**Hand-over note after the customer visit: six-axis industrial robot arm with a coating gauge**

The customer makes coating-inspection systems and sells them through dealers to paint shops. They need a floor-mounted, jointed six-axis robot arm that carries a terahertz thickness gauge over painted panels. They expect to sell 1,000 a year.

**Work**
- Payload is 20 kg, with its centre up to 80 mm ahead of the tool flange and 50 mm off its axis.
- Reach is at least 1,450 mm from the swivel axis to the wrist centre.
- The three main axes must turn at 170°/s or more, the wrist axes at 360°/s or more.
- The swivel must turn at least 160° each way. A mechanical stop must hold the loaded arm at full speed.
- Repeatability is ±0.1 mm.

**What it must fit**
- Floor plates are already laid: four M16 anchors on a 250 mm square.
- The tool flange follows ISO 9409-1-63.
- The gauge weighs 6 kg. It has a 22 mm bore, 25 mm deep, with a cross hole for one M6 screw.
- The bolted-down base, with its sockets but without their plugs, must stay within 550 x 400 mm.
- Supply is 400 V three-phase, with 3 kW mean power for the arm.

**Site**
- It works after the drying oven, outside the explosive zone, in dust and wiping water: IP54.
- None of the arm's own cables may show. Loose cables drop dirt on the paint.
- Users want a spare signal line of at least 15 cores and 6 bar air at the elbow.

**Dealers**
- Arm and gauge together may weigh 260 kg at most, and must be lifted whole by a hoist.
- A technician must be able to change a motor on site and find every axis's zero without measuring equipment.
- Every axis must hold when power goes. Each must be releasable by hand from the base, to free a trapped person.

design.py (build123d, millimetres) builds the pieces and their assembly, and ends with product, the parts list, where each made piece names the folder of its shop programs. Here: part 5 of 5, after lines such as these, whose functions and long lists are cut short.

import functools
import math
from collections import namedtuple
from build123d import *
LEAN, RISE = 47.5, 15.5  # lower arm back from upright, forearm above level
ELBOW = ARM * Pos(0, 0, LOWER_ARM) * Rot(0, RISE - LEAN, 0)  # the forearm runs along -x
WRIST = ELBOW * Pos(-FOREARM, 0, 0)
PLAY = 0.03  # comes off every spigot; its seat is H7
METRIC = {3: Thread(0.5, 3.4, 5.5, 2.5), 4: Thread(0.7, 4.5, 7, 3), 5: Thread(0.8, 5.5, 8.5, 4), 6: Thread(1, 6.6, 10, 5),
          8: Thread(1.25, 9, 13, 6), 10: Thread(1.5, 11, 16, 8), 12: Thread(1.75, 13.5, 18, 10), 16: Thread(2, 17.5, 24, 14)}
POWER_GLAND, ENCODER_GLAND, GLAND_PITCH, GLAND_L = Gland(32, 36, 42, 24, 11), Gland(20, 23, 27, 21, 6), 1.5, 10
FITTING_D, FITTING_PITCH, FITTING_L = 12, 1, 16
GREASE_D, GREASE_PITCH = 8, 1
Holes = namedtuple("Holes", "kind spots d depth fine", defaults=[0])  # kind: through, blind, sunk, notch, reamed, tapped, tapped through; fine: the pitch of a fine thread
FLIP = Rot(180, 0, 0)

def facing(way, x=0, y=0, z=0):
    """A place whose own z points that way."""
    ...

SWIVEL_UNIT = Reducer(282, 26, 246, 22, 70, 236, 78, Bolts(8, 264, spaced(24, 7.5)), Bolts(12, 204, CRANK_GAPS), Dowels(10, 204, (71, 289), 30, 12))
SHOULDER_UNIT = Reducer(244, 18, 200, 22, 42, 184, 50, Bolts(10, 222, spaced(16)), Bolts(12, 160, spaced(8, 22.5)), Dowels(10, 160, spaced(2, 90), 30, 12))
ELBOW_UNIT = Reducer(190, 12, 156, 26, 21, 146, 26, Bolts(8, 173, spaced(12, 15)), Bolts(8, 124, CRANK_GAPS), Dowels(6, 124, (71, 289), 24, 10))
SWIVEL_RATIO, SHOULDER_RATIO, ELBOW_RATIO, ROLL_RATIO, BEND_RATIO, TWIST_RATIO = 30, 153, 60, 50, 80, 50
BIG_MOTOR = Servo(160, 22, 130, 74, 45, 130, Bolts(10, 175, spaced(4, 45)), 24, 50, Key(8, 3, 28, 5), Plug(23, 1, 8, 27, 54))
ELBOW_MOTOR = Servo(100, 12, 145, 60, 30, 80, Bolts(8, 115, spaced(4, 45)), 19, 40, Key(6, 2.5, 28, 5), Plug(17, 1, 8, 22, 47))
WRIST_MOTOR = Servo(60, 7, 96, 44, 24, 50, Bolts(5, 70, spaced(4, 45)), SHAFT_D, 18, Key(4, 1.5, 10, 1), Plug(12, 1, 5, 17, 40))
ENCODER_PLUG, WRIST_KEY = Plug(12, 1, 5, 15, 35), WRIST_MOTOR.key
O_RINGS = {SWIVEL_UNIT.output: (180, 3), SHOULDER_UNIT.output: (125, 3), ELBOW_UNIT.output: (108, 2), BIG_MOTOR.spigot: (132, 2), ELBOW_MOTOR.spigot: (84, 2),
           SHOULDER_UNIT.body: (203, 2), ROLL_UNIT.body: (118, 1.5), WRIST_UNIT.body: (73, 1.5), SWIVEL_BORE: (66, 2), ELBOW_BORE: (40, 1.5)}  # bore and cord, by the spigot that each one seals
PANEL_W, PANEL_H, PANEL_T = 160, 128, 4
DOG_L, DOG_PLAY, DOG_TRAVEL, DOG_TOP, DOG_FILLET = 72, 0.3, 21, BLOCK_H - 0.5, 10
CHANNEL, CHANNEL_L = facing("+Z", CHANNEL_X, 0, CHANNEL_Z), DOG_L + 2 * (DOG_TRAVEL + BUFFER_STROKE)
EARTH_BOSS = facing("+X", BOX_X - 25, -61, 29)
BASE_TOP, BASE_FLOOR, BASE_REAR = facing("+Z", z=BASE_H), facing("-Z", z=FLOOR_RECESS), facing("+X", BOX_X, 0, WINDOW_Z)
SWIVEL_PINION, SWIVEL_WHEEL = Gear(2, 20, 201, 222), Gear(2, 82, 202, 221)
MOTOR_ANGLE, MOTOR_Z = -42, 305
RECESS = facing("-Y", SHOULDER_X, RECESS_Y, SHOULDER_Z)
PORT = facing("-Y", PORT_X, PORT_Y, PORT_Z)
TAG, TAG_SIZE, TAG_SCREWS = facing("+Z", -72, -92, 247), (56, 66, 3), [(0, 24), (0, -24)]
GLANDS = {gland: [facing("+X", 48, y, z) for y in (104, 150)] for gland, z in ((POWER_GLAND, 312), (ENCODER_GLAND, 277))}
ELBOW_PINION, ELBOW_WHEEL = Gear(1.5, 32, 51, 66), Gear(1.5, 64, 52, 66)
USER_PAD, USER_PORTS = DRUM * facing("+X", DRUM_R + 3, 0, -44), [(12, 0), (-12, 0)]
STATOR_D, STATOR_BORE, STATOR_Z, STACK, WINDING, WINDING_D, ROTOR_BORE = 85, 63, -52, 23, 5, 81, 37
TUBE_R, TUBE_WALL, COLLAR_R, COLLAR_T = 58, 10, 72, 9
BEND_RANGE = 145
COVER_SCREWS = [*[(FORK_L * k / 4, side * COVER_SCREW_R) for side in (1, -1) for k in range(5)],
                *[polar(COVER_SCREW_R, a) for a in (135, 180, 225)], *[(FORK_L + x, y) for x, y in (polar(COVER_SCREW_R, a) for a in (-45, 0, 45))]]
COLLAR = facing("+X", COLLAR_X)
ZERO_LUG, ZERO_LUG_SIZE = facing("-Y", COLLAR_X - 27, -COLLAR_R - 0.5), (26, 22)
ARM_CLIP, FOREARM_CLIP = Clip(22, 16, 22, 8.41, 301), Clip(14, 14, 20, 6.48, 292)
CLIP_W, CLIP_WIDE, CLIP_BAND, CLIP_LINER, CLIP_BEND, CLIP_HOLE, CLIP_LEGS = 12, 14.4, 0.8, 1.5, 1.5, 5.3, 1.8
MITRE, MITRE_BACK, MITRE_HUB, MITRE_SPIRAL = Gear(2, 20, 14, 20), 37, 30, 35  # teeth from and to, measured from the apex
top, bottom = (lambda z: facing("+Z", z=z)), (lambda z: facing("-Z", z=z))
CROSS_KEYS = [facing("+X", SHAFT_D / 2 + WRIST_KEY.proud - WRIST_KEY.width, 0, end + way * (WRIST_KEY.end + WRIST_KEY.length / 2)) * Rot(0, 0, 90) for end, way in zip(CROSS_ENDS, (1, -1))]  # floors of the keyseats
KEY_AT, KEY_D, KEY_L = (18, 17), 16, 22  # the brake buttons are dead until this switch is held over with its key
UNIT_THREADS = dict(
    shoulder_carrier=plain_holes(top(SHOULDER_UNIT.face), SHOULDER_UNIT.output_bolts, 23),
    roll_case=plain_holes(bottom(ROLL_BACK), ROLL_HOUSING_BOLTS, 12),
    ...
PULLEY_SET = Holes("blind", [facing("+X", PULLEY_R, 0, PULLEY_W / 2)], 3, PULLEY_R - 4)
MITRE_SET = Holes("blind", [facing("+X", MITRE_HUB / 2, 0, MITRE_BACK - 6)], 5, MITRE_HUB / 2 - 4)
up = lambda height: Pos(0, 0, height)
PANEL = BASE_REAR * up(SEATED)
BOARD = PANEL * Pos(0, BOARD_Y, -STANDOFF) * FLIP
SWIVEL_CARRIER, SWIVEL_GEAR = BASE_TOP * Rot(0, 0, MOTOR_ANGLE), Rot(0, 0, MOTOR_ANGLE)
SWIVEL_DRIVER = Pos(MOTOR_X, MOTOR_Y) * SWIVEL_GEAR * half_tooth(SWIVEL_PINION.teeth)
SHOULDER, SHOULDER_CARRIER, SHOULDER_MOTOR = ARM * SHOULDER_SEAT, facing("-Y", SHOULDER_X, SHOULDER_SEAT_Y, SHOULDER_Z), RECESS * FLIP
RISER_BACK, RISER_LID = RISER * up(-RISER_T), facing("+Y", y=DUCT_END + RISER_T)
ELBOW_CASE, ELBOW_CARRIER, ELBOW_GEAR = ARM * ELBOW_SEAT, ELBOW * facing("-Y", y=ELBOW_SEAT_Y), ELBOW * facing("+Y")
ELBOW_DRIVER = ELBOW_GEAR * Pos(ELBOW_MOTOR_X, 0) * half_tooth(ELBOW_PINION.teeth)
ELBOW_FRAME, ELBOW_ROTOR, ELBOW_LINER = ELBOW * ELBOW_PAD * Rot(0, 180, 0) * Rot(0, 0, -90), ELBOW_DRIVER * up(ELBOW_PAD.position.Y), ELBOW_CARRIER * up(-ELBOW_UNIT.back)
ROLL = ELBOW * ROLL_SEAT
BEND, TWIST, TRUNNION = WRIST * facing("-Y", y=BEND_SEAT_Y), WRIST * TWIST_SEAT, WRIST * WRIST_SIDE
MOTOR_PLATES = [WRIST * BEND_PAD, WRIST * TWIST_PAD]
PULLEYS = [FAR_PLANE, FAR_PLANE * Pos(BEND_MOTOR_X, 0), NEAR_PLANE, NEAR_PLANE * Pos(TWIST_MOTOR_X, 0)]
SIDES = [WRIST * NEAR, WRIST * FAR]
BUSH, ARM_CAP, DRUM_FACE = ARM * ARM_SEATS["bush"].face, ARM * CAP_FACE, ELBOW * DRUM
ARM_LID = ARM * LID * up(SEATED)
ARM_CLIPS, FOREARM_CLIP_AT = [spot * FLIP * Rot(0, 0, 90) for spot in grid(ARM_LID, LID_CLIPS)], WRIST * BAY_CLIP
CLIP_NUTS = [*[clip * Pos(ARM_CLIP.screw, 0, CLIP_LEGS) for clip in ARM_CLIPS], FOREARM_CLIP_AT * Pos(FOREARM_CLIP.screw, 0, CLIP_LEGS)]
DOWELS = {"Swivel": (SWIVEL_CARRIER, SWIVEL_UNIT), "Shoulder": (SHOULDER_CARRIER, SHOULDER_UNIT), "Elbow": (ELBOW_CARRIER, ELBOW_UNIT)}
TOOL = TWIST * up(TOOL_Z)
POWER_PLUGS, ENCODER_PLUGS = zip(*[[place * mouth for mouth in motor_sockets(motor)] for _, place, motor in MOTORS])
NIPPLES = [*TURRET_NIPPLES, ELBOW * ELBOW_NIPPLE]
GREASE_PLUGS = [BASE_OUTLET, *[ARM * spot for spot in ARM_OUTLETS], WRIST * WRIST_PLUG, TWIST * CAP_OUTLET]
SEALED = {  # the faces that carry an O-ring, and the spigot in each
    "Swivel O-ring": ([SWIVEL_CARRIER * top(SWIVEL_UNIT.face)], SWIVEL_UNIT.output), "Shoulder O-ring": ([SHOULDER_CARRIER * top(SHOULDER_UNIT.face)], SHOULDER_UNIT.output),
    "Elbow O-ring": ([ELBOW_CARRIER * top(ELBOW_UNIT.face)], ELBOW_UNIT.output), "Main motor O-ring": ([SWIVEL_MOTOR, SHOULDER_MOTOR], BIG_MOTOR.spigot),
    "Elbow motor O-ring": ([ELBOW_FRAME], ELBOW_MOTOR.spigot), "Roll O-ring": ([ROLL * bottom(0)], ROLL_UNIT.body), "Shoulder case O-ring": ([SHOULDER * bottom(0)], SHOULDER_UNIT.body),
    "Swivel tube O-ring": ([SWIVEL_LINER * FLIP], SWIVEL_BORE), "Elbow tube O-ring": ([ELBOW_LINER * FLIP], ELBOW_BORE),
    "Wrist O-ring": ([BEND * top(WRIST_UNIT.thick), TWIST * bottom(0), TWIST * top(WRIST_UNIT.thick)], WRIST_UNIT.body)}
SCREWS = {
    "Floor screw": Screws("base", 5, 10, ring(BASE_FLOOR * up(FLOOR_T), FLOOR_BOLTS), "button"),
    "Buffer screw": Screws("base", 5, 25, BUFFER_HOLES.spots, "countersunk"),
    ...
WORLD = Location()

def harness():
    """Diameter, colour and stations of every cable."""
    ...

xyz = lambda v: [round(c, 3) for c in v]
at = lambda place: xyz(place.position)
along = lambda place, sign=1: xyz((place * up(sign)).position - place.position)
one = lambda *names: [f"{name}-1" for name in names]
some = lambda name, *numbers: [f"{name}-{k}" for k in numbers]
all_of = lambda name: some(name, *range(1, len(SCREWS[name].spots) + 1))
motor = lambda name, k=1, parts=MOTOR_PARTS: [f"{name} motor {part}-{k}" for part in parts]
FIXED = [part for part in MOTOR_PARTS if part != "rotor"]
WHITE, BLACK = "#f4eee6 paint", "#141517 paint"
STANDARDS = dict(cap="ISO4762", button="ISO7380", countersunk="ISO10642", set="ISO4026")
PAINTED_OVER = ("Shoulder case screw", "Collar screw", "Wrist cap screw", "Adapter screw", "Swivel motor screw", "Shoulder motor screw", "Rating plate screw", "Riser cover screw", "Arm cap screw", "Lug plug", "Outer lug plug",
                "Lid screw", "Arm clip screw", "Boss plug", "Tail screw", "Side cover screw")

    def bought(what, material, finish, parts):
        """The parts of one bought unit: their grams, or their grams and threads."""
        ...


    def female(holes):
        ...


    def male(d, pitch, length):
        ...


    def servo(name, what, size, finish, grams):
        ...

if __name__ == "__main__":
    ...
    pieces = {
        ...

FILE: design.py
        **servo("Main", "AC servomotor 160, 400 V 3 kW 9.6 N m 5000 rpm, 24 V brake, absolute encoder, thermal protector", BIG_MOTOR, WHITE, (5200, 3200, (2300, *female(UNIT_THREADS["main_shaft"])), 1500, 100)),
        **servo("Elbow", "AC servomotor 100, 400 V 1.5 kW 4.8 N m 5000 rpm, 24 V brake, absolute encoder, thermal protector", ELBOW_MOTOR, "black paint", (1900, 1700, 1200, 700, 100)),
        **servo("Wrist", "AC servomotor 60, 400 V 400 W 1.27 N m 6000 rpm, 24 V brake, absolute encoder, thermal protector", WRIST_MOTOR, "black paint", (450, 370, 300, 180, 50)),
        **bought("frameless torque motor 85 x 23, 400 V 2.4 N m 4500 rpm, thermal protector", "laminated silicon steel", "copper", {"Roll stator": 560, "Roll rotor": 300}),
        **bought("hollow spring-applied brake 3.2 N m, 24 V 10 W, bore 34", "steel", "blackened steel", {"Roll brake": (330, *female(UNIT_THREADS["roll_brake"])), "Roll brake disc": 50}),
        **bought("magnetic encoder ring and reader 44, bore 33, absolute 18 bit, multi-turn, 5 V", "steel", "black plastic", {"Roll encoder": 15, "Roll encoder ring": 35}),
        **bought("thin section ball bearing 61807 35 x 47 x 7, sealed", "bearing steel", "bright steel", {"Rotor bearing outer ring": 16, "Rotor bearing inner ring": 13}),
        **bought("thin section ball bearing 61814 70 x 90 x 10, sealed", "bearing steel", "bright steel", {"Wrist bearing outer ring": 80, "Wrist bearing inner ring": 60}),
        **bought("thin section ball bearing 61901 12 x 24 x 6, sealed", "bearing steel", "bright steel", {"Cross bearing outer ring": 6, "Cross bearing inner ring": 5}),
        **bought("drawn cup needle bearing HK1210, 12 x 16 x 10", "bearing steel", "bright steel", {"Pinion bearing": 4.6}),
        **bought("parallel key DIN6885 A 4 x 4 x 10, steel C45", "steel C45", "bright steel", {"Cross shaft key": 1.15}),
        "Wave washer": {"bought": "wave spring washer for a bearing 47 across, 46.6 x 39.2 x 0.6, 3.9 high when free, 90 N at 2.2", "material": "spring steel", "finish": "blackened steel", "grams": 2.3, "flexible": True},
        **{name: {"bought": f"P-clip {clip.d} mm, band {CLIP_W} wide, rubber-lined steel, M5", **entry} for where, clip, band, liner in (("Arm", ARM_CLIP, 8.2, 2.3), ("Forearm", FOREARM_CLIP, 6.3, 1.5)) for name, entry in (
            (f"{where} clip", {"material": "zinc steel", "finish": "zinc steel", "grams": band}), (f"{where} clip liner", {"material": "rubber", "finish": "black rubber", "grams": liner, "flexible": True}))},
        **bought("rotary shaft seal 12 x 20 x 5, type A, nbr", "rubber NBR", "black rubber", {"Cross seal": 2}),
        **bought("rotary shaft seal 80 x 100 x 10, type A, nbr", "rubber NBR", "black rubber", {"Swivel seal": 45}),
        **bought("rotary shaft seal 45 x 62 x 8, type A, nbr", "rubber NBR", "black rubber", {"Elbow seal": 18}),
        **bought("rotary shaft seal 55 x 72 x 8, type A, nbr", "rubber NBR", "black rubber", {"Flange seal": 22}),
        **bought("rotary shaft seal 60 x 75 x 8, type A, nbr", "rubber NBR", "black rubber", {"Swivel tube seal": 20}),
        **bought("rotary shaft seal 35 x 42 x 4, type G, nbr", "rubber NBR", "black rubber", {"Elbow tube seal": 3}),
        **bought("V-ring VA-65, nbr", "rubber NBR", "black rubber", {"Shoulder V-ring": 6}),
        **bought("timing pulley HTD 5M, 24 teeth, 9 mm belt, bore 12 with keyway 4", "aluminium", "aluminium", {"Pulley": (34, *female(PULLEY_SET))}),
        "Bend belt": {"bought": "timing belt HTD 5M, 9 wide, endless, 570 long, 114 teeth", "material": "rubber", "finish": "black rubber", "grams": 17, "flexible": True},
        "Twist belt": {"bought": "timing belt HTD 5M, 9 wide, endless, 720 long, 144 teeth", "material": "rubber", "finish": "black rubber", "grams": 22, "flexible": True},
        **{name: entry for hand in ("Left", "Right") for name, entry in bought(
            f"spiral mitre gear, {hand.lower()} hand, of a matched pair, module 2, 20 teeth, {MITRE_SPIRAL} degrees, bore 12 with keyway 4, hardened", "steel C45", "blackened steel", {f"{hand}-hand mitre gear": (130, *female(MITRE_SET))}).items()},
        **bought("spacer sleeve 12.2 x 15 x 2", "steel", "steel", {"Pulley spacer": 1}),
        **bought("cup core plug 38", "steel", WHITE, {"Core plug": 25}),
        **{name: entry for name, gland, grams in (("Power gland", POWER_GLAND, 24), ("Encoder gland", ENCODER_GLAND, 10)) for name, entry in bought(
            f"split cable gland M{gland.d} x {GLAND_PITCH}, for a {gland.cable} mm cable with its plug on, IP66", "nylon", "light grey plastic", {name: (grams, male(gland.d, GLAND_PITCH, GLAND_L))}).items()},
        **bought("keyed flange socket with cable clamp, MS3450 40-9, 47 rear-release crimp pins: 1 of size 8 for 5.3 to 8.4 mm2, 22 of size 12 (23 A, 41 A peak) with reduced barrels for 0.75 to 1.5 mm2, "
                 "24 of size 16 (13 A) for 0.5 to 1.3 mm2; 500 V, IP67", "aluminium", "nickel", {"Power socket": 340}),
        **bought("keyed flange socket with cable clamp, MIL-DTL-38999 series III 19-35, 66 rear-release crimp pins of size 22D (5 A) for 0.08 to 0.34 mm2, IP67", "aluminium", "nickel", {"Signal socket": 75}),
        **bought("circular connector M12 A, 17 pins, panel, 30 V 1.5 A", "brass", "nickel", {"User socket": (20, male(FITTING_D, FITTING_PITCH, FITTING_L))}),
        **bought("push-in bulkhead fitting M12 x 1, 6 mm tube, 10 bar", "brass", "nickel", {"Air fitting": (18, male(FITTING_D, FITTING_PITCH, FITTING_L))}),
        **bought("panel push button 12 mm, momentary, 2 A, IP65", "stainless steel 304", "stainless steel", {"Brake button": (6, male(FITTING_D, FITTING_PITCH, FITTING_L))}),
        **bought("panel key switch 16 mm, spring return, 24 V 5 A, IP65", "brass", "nickel", {"Brake key switch": (22, male(KEY_D, FITTING_PITCH, KEY_L))}),
        **bought("panel nut M16 x 1", "brass", "nickel", {"Key switch nut": (2.5, *female(Holes("through", [top(3)], KEY_D, 3, FITTING_PITCH)))}),
        **bought("toothed lock washer M5, DIN 6797 A", "spring steel", "zinc steel", {"Earth washer": 0.3}),
        **bought("panel nut M12 x 1", "brass", "nickel", {"Panel nut": (1.2, *female(Holes("through", [top(3)], FITTING_D, 3, FITTING_PITCH)))}),
        **bought("male-female hexagon standoff M3 x 40", "brass", "brass", {"Standoff": (8, male(3, METRIC[3].pitch, PANEL_T), *female(UNIT_THREADS["standoff"]))}),
        **{name: entry for name, plug, rating, grams in (
            ("Main motor plug", BIG_MOTOR.plug, "6 pins, 630 V 30 A", 110), ("Elbow motor plug", ELBOW_MOTOR.plug, "6 pins, 630 V 20 A", 60),
            ("Wrist motor plug", WRIST_MOTOR.plug, "6 pins, 630 V 8 A", 28), ("Encoder plug", ENCODER_PLUG, "8 pins, shielded, 30 V 2 A", 20)) for name, entry in bought(
            f"keyed circular plug M{plug.thread} x {plug.pitch}, {rating}, IP67", "brass", "nickel", {name: (grams, *female(Holes("blind", [bottom(-plug.grip)], plug.thread, plug.grip, plug.pitch)))}).items()},
        **bought("cone-head lubricating nipple M8 x 1, straight", "steel", "zinc steel", {"Grease nipple": (4, male(GREASE_D, GREASE_PITCH, 5.5))}),
        **bought("taper screw plug M8x1, DIN 906", "steel", "zinc steel", {"Grease plug": (2.5, male(GREASE_D, GREASE_PITCH, 8))}),
        **{name: {"bought": "ORING {}x{}".format(*O_RINGS[spigot])} for name, (_, spigot) in SEALED.items()},
        "Flange dowel": {"bought": "ISO2338 6x12"}, "Earth nut": {"bought": "ISO4032 M5"}, "Clip nut": {"bought": "ISO4035 M5"},
        **{f"{name} dowel": {"bought": f"ISO2338 {unit.dowels.size}x{unit.dowels.length}"} for name, (_, unit) in DOWELS.items()},
        **{name: entry for name, pin, grams in (("Swivel diamond pin", SWIVEL_UNIT.dowels, 14.6), ("Shoulder diamond pin", SHOULDER_UNIT.dowels, 14.6), ("Elbow diamond pin", ELBOW_UNIT.dowels, 3.9))
           for name, entry in bought(f"diamond locating pin {pin.size} x {pin.length}, press-fit shank m6 x {pin.pressed}, head {pin.size - PLAY:g}, hardened and ground", "hardened steel", "bright steel", {name: grams}).items()},
        **bought("terahertz coating thickness gauge head", "aluminium", "#26282b paint", {"Gauge head": 5500}),
        **bought("terahertz coating thickness gauge head", "plastic", "#0c0d0e plastic", {"Gauge shell": 460}),
        **bought("terahertz coating thickness gauge head", "aluminium", "dark grey steel", {"Gauge nose": 40}),
        **bought("terahertz coating thickness gauge head", "plastic", "#3d8fd6 plastic", {"Gauge fitting": 1}),
        **{name: {"bought": f"{STANDARDS[s.kind]} M{s.size}x{s.length}", "finish": WHITE if name in PAINTED_OVER else "blackened steel"} for name, s in SCREWS.items()}}

    # ------------------------------------------------------------ what moves together
    bodies = {
        "base": one("Base"),
        "dog": one("Stop dog"),
        "turret": [*one("Turret", "Swivel reducer carrier", "Swivel tube", "Swivel seal", "Pinion bearing", "Stop pin", "Rating plate", "Core plug", "Riser plate", "Riser gasket", "Riser cover", "Shoulder reducer carrier"),
                   *motor("Main", 1, FIXED), *motor("Main", 2, FIXED), *one("Swivel O-ring", "Swivel tube O-ring", "Shoulder O-ring", "Swivel diamond pin", "Swivel dowel", "Shoulder diamond pin", "Shoulder dowel"),
                   *[copy for name in ("Power gland", "Encoder gland", "Main motor plug", "Encoder plug", "Harness clamp", "Grease nipple", "Main motor O-ring") for copy in some(name, 1, 2)]],
        "swivel input": one("Swivel reducer input", "Swivel wheel", "Swivel tube seal"),
        "swivel rotor": one("Main motor rotor", "Swivel pinion"),

        "lower arm": [*one("Lower arm", "Shoulder reducer case", "Shoulder case O-ring", "Shoulder bush", "Shoulder V-ring", "Cap gasket", "Arm cap", "Elbow reducer case", "Elbow guard", "Lid gasket", "Arm lid"),
                      *some("Arm clip", 1, 2), *some("Arm clip liner", 1, 2), *some("Clip nut", 1, 2), *some("Grease plug", 2, 3), "Earth washer-3"],
        "shoulder rotor": ["Main motor rotor-2", *one("Shoulder reducer input", "Shoulder reducer planets")],
        "elbow": [*one("Elbow housing", "Elbow reducer carrier", "Elbow tube", "Elbow seal", "Elbow cover", "Roll reducer case", "Roll motor housing", "Roll stator", "Rotor bearing outer ring",
                       "Roll brake", "Roll encoder", "Elbow O-ring", "Elbow motor O-ring", "Roll O-ring", "Elbow sponge", "Drum gasket", "Elbow tube O-ring", "Stator liner", "Wave washer"),
                  "User socket-2", "Air fitting-2", "Grease nipple-3", "Elbow motor plug-1", "Encoder plug-3", *one("Elbow diamond pin", "Elbow dowel"), *motor("Elbow", 1, FIXED)],
        "elbow input": one("Elbow reducer input", "Elbow wheel", "Elbow tube seal"),
        "elbow rotor": one("Elbow motor rotor", "Elbow pinion"),
        "forearm": [*one("Forearm", "Forearm sponge", "Roll reducer output", "Roll hub", "Roll tube", "Bend reducer case", "Wrist bearing outer ring", "Bend belt", "Twist belt", "Wrist O-ring"),
                    *one("Forearm clip", "Forearm clip liner", "Zero plate"), "Clip nut-3", *some("Wrist motor plug", 1, 2), *some("Encoder plug", 4, 5),
                    *some("Side gasket", 1, 2), *some("Side cover", 1, 2), *some("Motor plate", 1, 2), *motor("Wrist", 1, FIXED), *motor("Wrist", 2, FIXED)],
        "roll rotor": one("Rotor shaft", "Roll reducer input", "Roll rotor", "Rotor bearing inner ring", "Roll brake disc", "Roll encoder ring"),
        "wrist": [*one("Wrist body", "Bend reducer output", "Trunnion", "Wrist bearing inner ring", "Twist reducer case", "Wrist cap", "Flange seal", "Cross seal"), *some("Cross bearing outer ring", 1, 2),
                  *some("Wrist O-ring", 2, 3), *some("Grease plug", 4, 5)],
        "bend input": one("Bend wave generator", "Pulley", "Pulley set screw"),
        "bend rotor": ["Wrist motor rotor-1", "Pulley-2", "Pulley set screw-2"],
        "flange": one("Tool flange", "Twist reducer output", "Flange dowel", "Tool adapter", "Gauge head", "Gauge shell", "Gauge nose", "Gauge fitting"),
        "twist input": ["Twist wave generator-1", "Right-hand mitre gear-1", "Mitre set screw-2"],
        "cross shaft": [*one("Cross shaft", "Left-hand mitre gear", "Mitre set screw", "Pulley spacer"), *some("Cross bearing inner ring", 1, 2), *some("Cross shaft key", 1, 2), "Pulley-3", "Pulley set screw-3"],
        "twist rotor": ["Wrist motor rotor-2", "Pulley-4", "Pulley set screw-4"]}
    bodies = {body: copies + [copy for name, s in SCREWS.items() if s.body == body for copy in all_of(name)] for body, copies in bodies.items()}

    def hinge(name, on, moves, place, *span):
        return {"name": name, "type": "hinge", "on": on, "moves": moves, "at": at(place), "axis": along(place), **({"range": list(span)} if span else {})}

    def drive(joint, by, rated, peak, speed, **more):
        return {"joint": joint, "by": by, "rated": rated, "peak": peak, "speed": speed, "brake": True, **more}

    def put(copies, place=WORLD, travel=150, sign=1):
        """Comes from where the place's z points."""
        return {"put": copies, "from": along(place, sign), "travel": travel}

    def fasten(name, *numbers):
        """Drives screws that all point the same way."""
        screw = SCREWS[name]
        return put(some(name, *numbers) or all_of(name), screw.spots[numbers[0] - 1 if numbers else 0], screw.length + 5)

    def group(name, first, *steps):
        return {"group": name, "steps": [{"put": first}, *steps]}

    def seal(name, k=1):
        return put([f"{name} O-ring-{k}"], SEALED[f"{name} O-ring"][0][k - 1], 90)

    def plug_in(k):
        """Both plugs of the k-th motor."""
        power = ("Main motor plug-1", "Main motor plug-2", "Elbow motor plug-1", "Wrist motor plug-1", "Wrist motor plug-2")[k - 1]
        return put([power, f"Encoder plug-{k}"], POWER_PLUGS[k - 1], 12)

    def nipple(k):
        return put([f"Grease nipple-{k}"], NIPPLES[k - 1], 30)

    def grease_plug(k):
        return put([f"Grease plug-{k}"], GREASE_PLUGS[k - 1], 30)

    def dowel(name):
        return put(one(f"{name} diamond pin", f"{name} dowel"), DOWELS[name][0], 30)

    def through_window(copies, *first):
        """Into the forearm's bay, before the motors."""
        return {"put": copies, "path": [xyz((WRIST * Pos(way)).position - WRIST.position) for way in (*first, (0, -20, 0), (-80, 0, 0), (0, -130, 0))]}

    def pulley(k):
        return [put([f"Pulley-{k}"], PULLEYS[k - 1], 30), fasten("Pulley set screw", k)]

    def wrist_drive(k, name):
        place, numbers = MOTOR_PLATES[k - 1], range(4 * k - 3, 4 * k + 1)
        return [group(name, motor("Wrist", k), plug_in(3 + k), put([f"Motor plate-{k}"], place, 40), fasten("Wrist motor screw", *numbers), *pulley(2 * k)), put([f"@{name}"], place, 160), fasten("Motor plate screw", *numbers)]

    def side_cover(k):
        count = len(COVER_SCREWS)
        return [put([f"Side gasket-{k}"], SIDES[k - 1], 30), put([f"Side cover-{k}"], SIDES[k - 1], 30), fasten("Side cover screw", *range(count * (k - 1) + 1, count * k + 1))]

    MITRE_LEAD = -round(math.sqrt(2) * math.pi * (MITRE.start + MITRE.end) / math.tan(math.radians(MITRE_SPIRAL)))  # the spiral teeth turn into mesh
    ELBOW_BENT = 90 + LEAN - RISE  # down from straight
    bearing = lambda name, k=1: [f"{name} bearing {side} ring-{k}" for side in ("outer", "inner")]
    product = {
        "name": "Six-axis industrial robot arm, 20 kg, with a terahertz gauge head",
        "yearly": 1000,
        "stands": False, "mounted": ["Base-1"],
        "pieces": pieces,
        "bodies": bodies,
        "joins": [[f"{a}-1", f"{b}-1", how] for a, b, how in (
            ("Stop pin", "Turret", "press"), ("Core plug", "Turret", "press"), ("Swivel seal", "Turret", "press"), ("Shoulder bush", "Lower arm", "press"), ("Elbow seal", "Elbow housing", "press"),
            ("Roll stator", "Roll motor housing", "glue"), ("Roll rotor", "Rotor shaft", "glue"), ("Rotor bearing inner ring", "Rotor shaft", "press"), ("Pinion bearing", "Turret", "press"), ("Cross seal", "Trunnion", "press"),
            ("Roll encoder ring", "Rotor shaft", "glue"), ("Wrist bearing inner ring", "Trunnion", "press"), ("Wrist bearing outer ring", "Forearm", "press"), ("Flange seal", "Wrist cap", "press"),
            ("Flange dowel", "Tool flange", "press"), ("Shoulder V-ring", "Shoulder bush", "press"), ("Swivel tube seal", "Swivel wheel", "press"), ("Elbow tube seal", "Elbow wheel", "press"),
            ("Riser gasket", "Riser plate", "glue"), ("Cap gasket", "Lower arm", "glue"), ("Elbow sponge", "Elbow tube", "press"), ("Forearm sponge", "Forearm", "press"))]
                 + [["Shoulder reducer input-1", "Main motor rotor-2", "press"]]
                 + [[f"Cross bearing {side} ring-{k}", seat, "press"] for k in (1, 2) for side, seat in (("outer", "Trunnion-1"), ("inner", "Cross shaft-1"))]
                 + [[f"{name} {pin}-1", f"{name} reducer carrier-1", "press"] for name in DOWELS for pin in ("diamond pin", "dowel")],
        "joints": [
            hinge("swivel", "base", "turret", BASE_TOP, -180, 180),
            hinge("shoulder", "turret", "lower arm", SHOULDER, LEAN - 105, LEAN + 155),
            hinge("elbow", "lower arm", "elbow", ELBOW_CASE, -150 - ELBOW_BENT, 163 - ELBOW_BENT),
            hinge("roll", "elbow", "forearm", ROLL, -270, 270),
            hinge("bend", "forearm", "wrist", BEND, -BEND_RANGE, BEND_RANGE),
            hinge("twist", "wrist", "flange", TWIST, -455, 455),
            {"name": "dog", "type": "slide", "on": "base", "moves": "dog", "at": at(CHANNEL), "axis": [0, 1, 0], "range": [-DOG_TRAVEL, DOG_TRAVEL]},
            hinge("swivel input", "turret", "swivel input", SWIVEL_CARRIER), hinge("swivel rotor", "turret", "swivel rotor", SWIVEL_DRIVER * up(MOTOR_Z)),
            hinge("shoulder rotor", "turret", "shoulder rotor", RECESS),
            hinge("elbow input", "elbow", "elbow input", ELBOW_CARRIER), hinge("elbow rotor", "elbow", "elbow rotor", ELBOW_ROTOR * FLIP),
            hinge("roll rotor", "elbow", "roll rotor", ROLL * up(STATOR_Z)),
            hinge("bend input", "forearm", "bend input", BEND), hinge("bend rotor", "forearm", "bend rotor", MOTOR_PLATES[0] * FLIP),
            hinge("twist input", "wrist", "twist input", TWIST), hinge("cross shaft", "wrist", "cross shaft", TRUNNION), hinge("twist rotor", "forearm", "twist rotor", MOTOR_PLATES[1])],
        "stops": [{"joint": "dog", "at": side * DOG_TRAVEL, "between": ["Stop dog-1", f"Stop buffer-{k}"]} for k, side in ((1, 1), (2, -1))],
        "followers": [{"joint": "dog", "between": one("Stop dog", "Stop pin"), "pushed": True}],
        "couples": [
            {"follows": "swivel input", "drive": "swivel", "ratio": SWIVEL_RATIO, "between": one("Swivel reducer input", "Swivel reducer carrier"), "unit": True},
            {"follows": "swivel rotor", "drive": "swivel input", "ratio": -SWIVEL_WHEEL.teeth / SWIVEL_PINION.teeth, "between": one("Swivel pinion", "Swivel wheel")},
            {"follows": "shoulder rotor", "drive": "shoulder", "ratio": -SHOULDER_RATIO, "between": one("Shoulder reducer planets", "Shoulder reducer case"), "unit": True},
            {"follows": "elbow input", "drive": "elbow", "ratio": ELBOW_RATIO, "between": one("Elbow reducer input", "Elbow reducer carrier"), "unit": True},
            {"follows": "elbow rotor", "drive": "elbow input", "ratio": -ELBOW_WHEEL.teeth / ELBOW_PINION.teeth, "between": one("Elbow pinion", "Elbow wheel")},
            {"follows": "roll rotor", "drive": "roll", "ratio": -ROLL_RATIO, "between": one("Roll reducer input", "Roll reducer output"), "unit": True},
            {"follows": "bend input", "drive": "bend", "ratio": -BEND_RATIO, "between": one("Bend wave generator", "Bend reducer output"), "unit": True},
            {"follows": "bend rotor", "drive": "bend input", "between": ["Pulley-2", "Pulley-1"], "belt": "Bend belt-1"},
            {"follows": "twist input", "drive": "twist", "ratio": -TWIST_RATIO, "between": one("Twist wave generator", "Twist reducer output"), "unit": True},
            {"follows": "cross shaft", "drive": "twist input", "ratio": -1, "between": one("Left-hand mitre gear", "Right-hand mitre gear")},
            {"follows": "twist rotor", "drive": "cross shaft", "between": ["Pulley-4", "Pulley-3"], "belt": "Twist belt-1"}],
        # Torques: the motor's, times the ratio, times 0.8, or less where the reducer or the controller sets the limit. Only the swivel has a hard stop; the controller ends the other ranges.
        "drives": [
            drive("swivel", motor("Main", 1, ("stator", "rotor")), 930, 2400, 197),
            drive("shoulder", motor("Main", 2, ("stator", "rotor")), 1170, 3300, 190),
            drive("elbow", motor("Elbow", 1, ("stator", "rotor")), 450, 1100, 210),
            drive("roll", one("Roll stator", "Roll rotor"), 76, 216, 410),
            drive("bend", motor("Wrist", 1, ("stator", "rotor")), 50, 110, 410),
            drive("twist", motor("Wrist", 2, ("stator", "rotor")), 33, 73, 620, **{"with": "bend"})],
        "tools": [{"on": "Tool flange-1", "at": at(TOOL), "payload_kg": 20}],
        # Supply, from the controller's cabinet (left out), whose stop button and gate switch cut all six drives and drop the brakes:
        #   six 400 V three-phase drive outputs, six 24 V brake outputs, and 24 V 5 A for releasing the brakes by hand, at the power socket;
        #   5 V 1 A for the encoders and the thermal loops at the signal socket, backed up by the 3.6 V lithium cell on the brake board.
        # Power socket, 33 of 47 pins, one core to a pin: size 8, the 6 mm2 earth; size 12 with reduced barrels, phases and earth of drives 1 to 3 (12 cores of 1.5 and 0.75 mm2);
        #   size 16, phases and earth of drives 4 to 6 (12 cores of 0.5 mm2), and the six brake outputs, 0 V and 24 V (8 cores of 0.75 mm2, to J1 on the brake board).
        # Signal socket, 42 of 66 pins, one core of 0.14 mm2 to a pin: for each of the six axes the data, 5 V and thermal pairs and the screen's drain wire, to its drive's feedback input.
        # Orange, three phases, earth and a brake pair of 0.34 mm2: swivel and shoulder (drives 1, 2: 9 A, 27 A peak, 1.5 mm2, 30 A plugs), elbow (drive 3: 4.5 A, 13.5 A peak, 0.75 mm2, 20 A plug),
        #   roll (drive 4: 2 A, 5.6 A peak, 0.5 mm2), bend and twist (drives 5, 6: 1.4 A, 4.3 A peak, 0.5 mm2, 8 A plugs). Each brake pair passes the socket by, to its own plug on the board (J3 to J8).
        # Green, four shielded pairs of 0.14 mm2: each motor's encoder data, 5 V, thermal protector and backup. The six backup pairs pass the socket by, in one grey sleeve, to the 12 pins of J2 on the board.
        # The four cables of the big motors are sheathed. Those that run on through the arm are thin-wall ETFE cores (1.6 across at 0.75 mm2, 1.3 at 0.5), loose in a braided sleeve and greased,
        #   so that each core twists by itself. They are clipped at the middle of each joint's range, with a spare turn in the sleeve; drawn without it
        # Grey and blue: 17 user cores and 6 bar air, from the connector plate to the elbow. Short grey leads: the power socket's eight brake lines, the six release buttons
        #   and their key switch to the brake board. Yellow: the earth, 6 mm2 to its stud and on to the base, 2.5 mm2 from the stud up to the lower arm; each motor's earth core bonds the casting that carries it.
        # The harness is made on the bench with its motor plugs on. Its pins are unlatched from the two sockets and the board's plugs, and it is drawn in or out by that end.
        # The gauge head's own fibre and data lead belong to its cabinet, and are left out with it.
        # Ring terminals, the sponge wrap under the two harness clamps and the in-line plugs of the roll drive's leads are not drawn
        "cables": [{"d": d, "finish": f"{colour} rubber", "through": [[s.body, xyz(s.point), xyz(s.way)] for s in way]} for d, colour, way in harness()],
        # The base is bolted to an open stand, and stays there until the robot is lifted off by its three eye bolts.
        "order": [
            {"put": one("Base")}, put(some("Stop buffer", 1, 2), travel=30), fasten("Buffer screw", 1), fasten("Buffer screw", 2), put(one("Stop dog"), travel=50), put(one("Dog keeper"), travel=20), fasten("Keeper screw"),
            grease_plug(1), put(["Earth washer-2"], EARTH_BOSS, 40), fasten("Base earth screw"),
            put(one("Swivel reducer case", "Swivel reducer carrier", "Swivel reducer input")), fasten("Swivel case screw"),
            group("swivel wheel", one("Swivel wheel"), put(one("Swivel tube seal"), travel=20, sign=-1)), put(["@swivel wheel"]), fasten("Swivel wheel screw"), seal("Swivel"), dowel("Swivel"),
            group("turret", one("Turret"), put(one("Swivel seal"), sign=-1), put(one("Stop pin"), sign=-1), put(one("Core plug"), PORT), put(one("Rating plate"), TAG, 20), fasten("Rating plate screw"),
                  put(some("Power gland", 1, 2) + some("Encoder gland", 1, 2), GLANDS[POWER_GLAND][0], 30), put(one("Pinion bearing")), nipple(1), nipple(2)),
            put(["@turret"]), fasten("Swivel carrier screw"), seal("Swivel tube"), put(one("Swivel tube"), travel=250, sign=-1), fasten("Swivel tube screw"), put(one("Floor plate"), BASE_FLOOR, 30), fasten("Floor screw"),
            group("swivel motor", motor("Main", 1), plug_in(1), seal("Main motor", 1), put(one("Swivel pinion"), sign=-1), fasten("Swivel set screw")), put(["@swivel motor"]), fasten("Swivel motor screw"),
            group("shoulder reducer", one("Shoulder reducer case", "Shoulder reducer carrier", "Shoulder reducer planets"), seal("Shoulder case")),
            group("elbow wheel", one("Elbow wheel"), put(one("Elbow tube seal"), ELBOW_GEAR, 20)),
            group("lower arm", one("Lower arm"), fasten("Lug plug"), fasten("Outer lug plug"), put(one("Shoulder bush"), BUSH, 30), put(one("Shoulder V-ring"), BUSH, 30),
                  put(["@shoulder reducer"], SHOULDER), fasten("Shoulder case screw"), grease_plug(2), grease_plug(3), put(["Earth washer-3"], ARM_LID, 100), fasten("Arm earth screw"),
                  put(one("Elbow reducer case", "Elbow reducer carrier", "Elbow reducer input"), ELBOW_CASE), fasten("Elbow case screw"),
                  put(["@elbow wheel"], ELBOW_CASE), fasten("Elbow wheel screw"), seal("Shoulder"), seal("Elbow"), dowel("Shoulder"), dowel("Elbow")),
            put(["@lower arm"], SHOULDER, 250, -1), fasten("Shoulder carrier screw"),
            group("shoulder motor", motor("Main", 2), plug_in(2), seal("Main motor", 2), put(one("Shoulder reducer input"), SHOULDER_MOTOR, 50), fasten("Draw bolt")),
            put(["@shoulder motor"], RECESS, 200), fasten("Shoulder motor screw"),
            put(one("Riser plate"), RISER_LID, 50), fasten("Riser plate screw"), put(some("Harness clamp", 1, 2), RISER_LID, 30), fasten("Clamp screw"),
            group("roll stator", one("Roll motor housing"), put(one("Stator liner"), ROLL, 60), put(one("Roll stator"), ROLL, 60)),
            group("roll drive", one("Roll reducer case", "Roll reducer output", "Roll reducer input"), put(one("Rotor shaft"), ROLL, 30, -1), fasten("Rotor shaft screw"), put(one("Roll rotor"), ROLL, 80, -1),
                  put(["@roll stator"], ROLL, 100, -1), fasten("Roll housing screw"), put(bearing("Rotor"), ROLL, 50, -1), put(one("Wave washer"), ROLL, 40, -1),
                  put(one("Roll brake", "Roll brake disc"), ROLL, 50, -1), fasten("Roll brake screw"), put(one("Roll encoder", "Roll encoder ring"), ROLL, 30, -1), fasten("Roll encoder screw"), seal("Roll")),
            group("elbow motor", motor("Elbow"), plug_in(3), seal("Elbow motor"), put(one("Elbow pinion"), ELBOW_DRIVER, 50), fasten("Elbow set screw")),
            group("elbow", one("Elbow housing"), put(one("Elbow seal"), ELBOW_GEAR, 60), put(["User socket-2", "Air fitting-2"], ELBOW * USER_PAD, 30), nipple(3), fasten("Boss plug"),
                  put(["@roll drive"], ROLL), fasten("Roll case screw"), put(one("Roll hub"), ROLL, 30), fasten("Roll hub screw"), put(one("Roll tube"), ROLL), fasten("Roll tube screw")),
            put(["@elbow"], ELBOW_CASE), fasten("Elbow carrier screw"), seal("Elbow tube"), put(one("Elbow tube"), ELBOW_GEAR), fasten("Elbow tube screw"), put(one("Elbow sponge"), ELBOW_CASE, 25),
            put(one("Elbow guard"), ARM_CAP, 60), fasten("Guard screw"),
            put(["@elbow motor"], ELBOW_CASE, 200), fasten("Elbow motor screw"),
            group("forearm", one("Forearm"), put(one("Forearm sponge"), ROLL, 230, -1), through_window(one("Forearm clip", "Forearm clip liner")), through_window(["Clip nut-3"], (0, 0, 8)), fasten("Forearm clip screw"),
                  fasten("Tail screw", 1, 2), fasten("Tail screw", 3, 4)), put(["@forearm"], ROLL, 50),
            *[{"put": [copy], "path": [[25 * c for c in along(spot)], xyz((spot.position - (WRIST * COLLAR * up(-COLLAR_T)).position) * 2)]} for copy, spot in zip(all_of("Collar screw"), SCREWS["Collar screw"].spots)],
            put(one("Zero plate"), WRIST * ZERO_LUG, 20), fasten("Zero plate screw"),
            group("wrist body", one("Wrist body"), grease_plug(4)), put(["@wrist body"], TWIST),
            group("bend reducer", one("Bend reducer case", "Bend reducer output", "Bend wave generator"), seal("Wrist", 1)), put(["@bend reducer"], BEND, 80, -1), fasten("Bend case screw"), fasten("Bend output screw"), *pulley(1),
            group("twist reducer", one("Twist reducer case", "Twist reducer output", "Twist wave generator"), put(one("Right-hand mitre gear"), TWIST, 30, -1), fasten("Mitre set screw", 2),
                  seal("Wrist", 2), seal("Wrist", 3)),
            put(["@twist reducer"], TWIST, 80), put(one("Wrist cap"), TWIST, 50), fasten("Wrist cap screw"), grease_plug(5), put(one("Flange seal"), TWIST, 20),
            put(one("Tool flange"), TWIST, 50), fasten("Flange screw"), put(one("Flange dowel"), TWIST, 20),
            group("trunnion", one("Trunnion"), put(bearing("Wrist"), TRUNNION, 40, -1), put(bearing("Cross", 1), TRUNNION, 30, -1), put(one("Cross shaft"), TRUNNION, 60, -1),
                  put(one("Cross seal"), TRUNNION, 40), put(bearing("Cross", 2), TRUNNION, 40), put(one("Pulley spacer"), TRUNNION, 30), put(some("Cross shaft key", 1, 2), TRUNNION * CROSS_KEYS[0], 10),
                  put(one("Left-hand mitre gear"), TRUNNION, 40, -1), fasten("Mitre set screw", 1), *pulley(3)),
            {**put(["@trunnion"], TRUNNION, 80), "lead": MITRE_LEAD, "at": at(TRUNNION)}, fasten("Trunnion screw"),
            # The belts are endless: each goes on with its motor's pulley and is tensioned in the plate's slots
            *wrist_drive(1, "bend motor"), *wrist_drive(2, "twist motor"), {"put": one("Bend belt", "Twist belt"), "in_place": "wound"}, *side_cover(1), *side_cover(2),
            group("connector plate", one("Connector plate"), put(one("Power socket", "Signal socket", "User socket", "Air fitting", "Brake key switch") + some("Brake button", *range(1, 7)), PANEL, 30),
                  fasten("Power socket screw"), fasten("Signal socket screw"), put(some("Panel nut", *range(1, 9)) + one("Key switch nut"), PANEL, 30, -1), put(["Earth washer-1"], PANEL, 20, -1), fasten("Earth stud"), put(one("Earth nut"), PANEL, 20),
                  put(some("Standoff", 1, 2, 3, 4), BOARD, 20), put(one("Brake board"), BOARD, 20), fasten("Board screw")),
            put(one("Panel gasket"), PANEL, 20), put(["@connector plate"], PANEL, 80), fasten("Panel screw"),
            put(one("Riser gasket", "Cap gasket"), RISER_LID, 30), put(one("Riser cover"), RISER_LID, 30), fasten("Riser cover screw"), put(one("Arm cap"), RISER_LID, 30), fasten("Arm cap screw"),
            group("arm lid", one("Arm lid"), put(some("Arm clip", 1, 2) + some("Arm clip liner", 1, 2), ARM_CLIPS[0], 20), put(some("Clip nut", 1, 2), CLIP_NUTS[0] * facing("+X"), 20), fasten("Arm clip screw")), put(one("Lid gasket"), ARM_LID, 20), put(["@arm lid"], ARM_LID, 50), fasten("Lid screw"),
            put(one("Drum gasket"), DRUM_FACE), put(one("Elbow cover"), DRUM_FACE), fasten("Elbow cover screw"),
            put(one("Tool adapter"), TOOL, 30), fasten("Adapter screw"), put(one("Gauge head", "Gauge shell", "Gauge nose", "Gauge fitting"), TOOL, 60), fasten("Head screw")],
        "show": [{"move": {"swivel": -50, "shoulder": 55, "elbow": -35, "bend": 40}, "seconds": 1.4},
                 {"move": {"swivel": 0, "shoulder": 80, "elbow": -55, "roll": 0, "bend": 30, "twist": 0}, "seconds": 1.0},
                 {"move": {"swivel": 55, "shoulder": 60, "elbow": -30, "roll": 70, "bend": -75, "twist": 180}, "seconds": 1.3},
                 {"move": {"swivel": 10, "shoulder": 35, "elbow": -15, "roll": -60, "bend": 80, "twist": -180}, "seconds": 1.3},
                 {"move": {"swivel": 0, "shoulder": 0, "elbow": 0, "roll": 0, "bend": 0, "twist": 0}, "seconds": 1.2}],
        "spec": {"grams": 236000, "volts": 400, "watts": 3000, "ip": 54, "mates": [["Tool flange-1", "PCD 63"], ["Base-1", "holes 250"]]}}
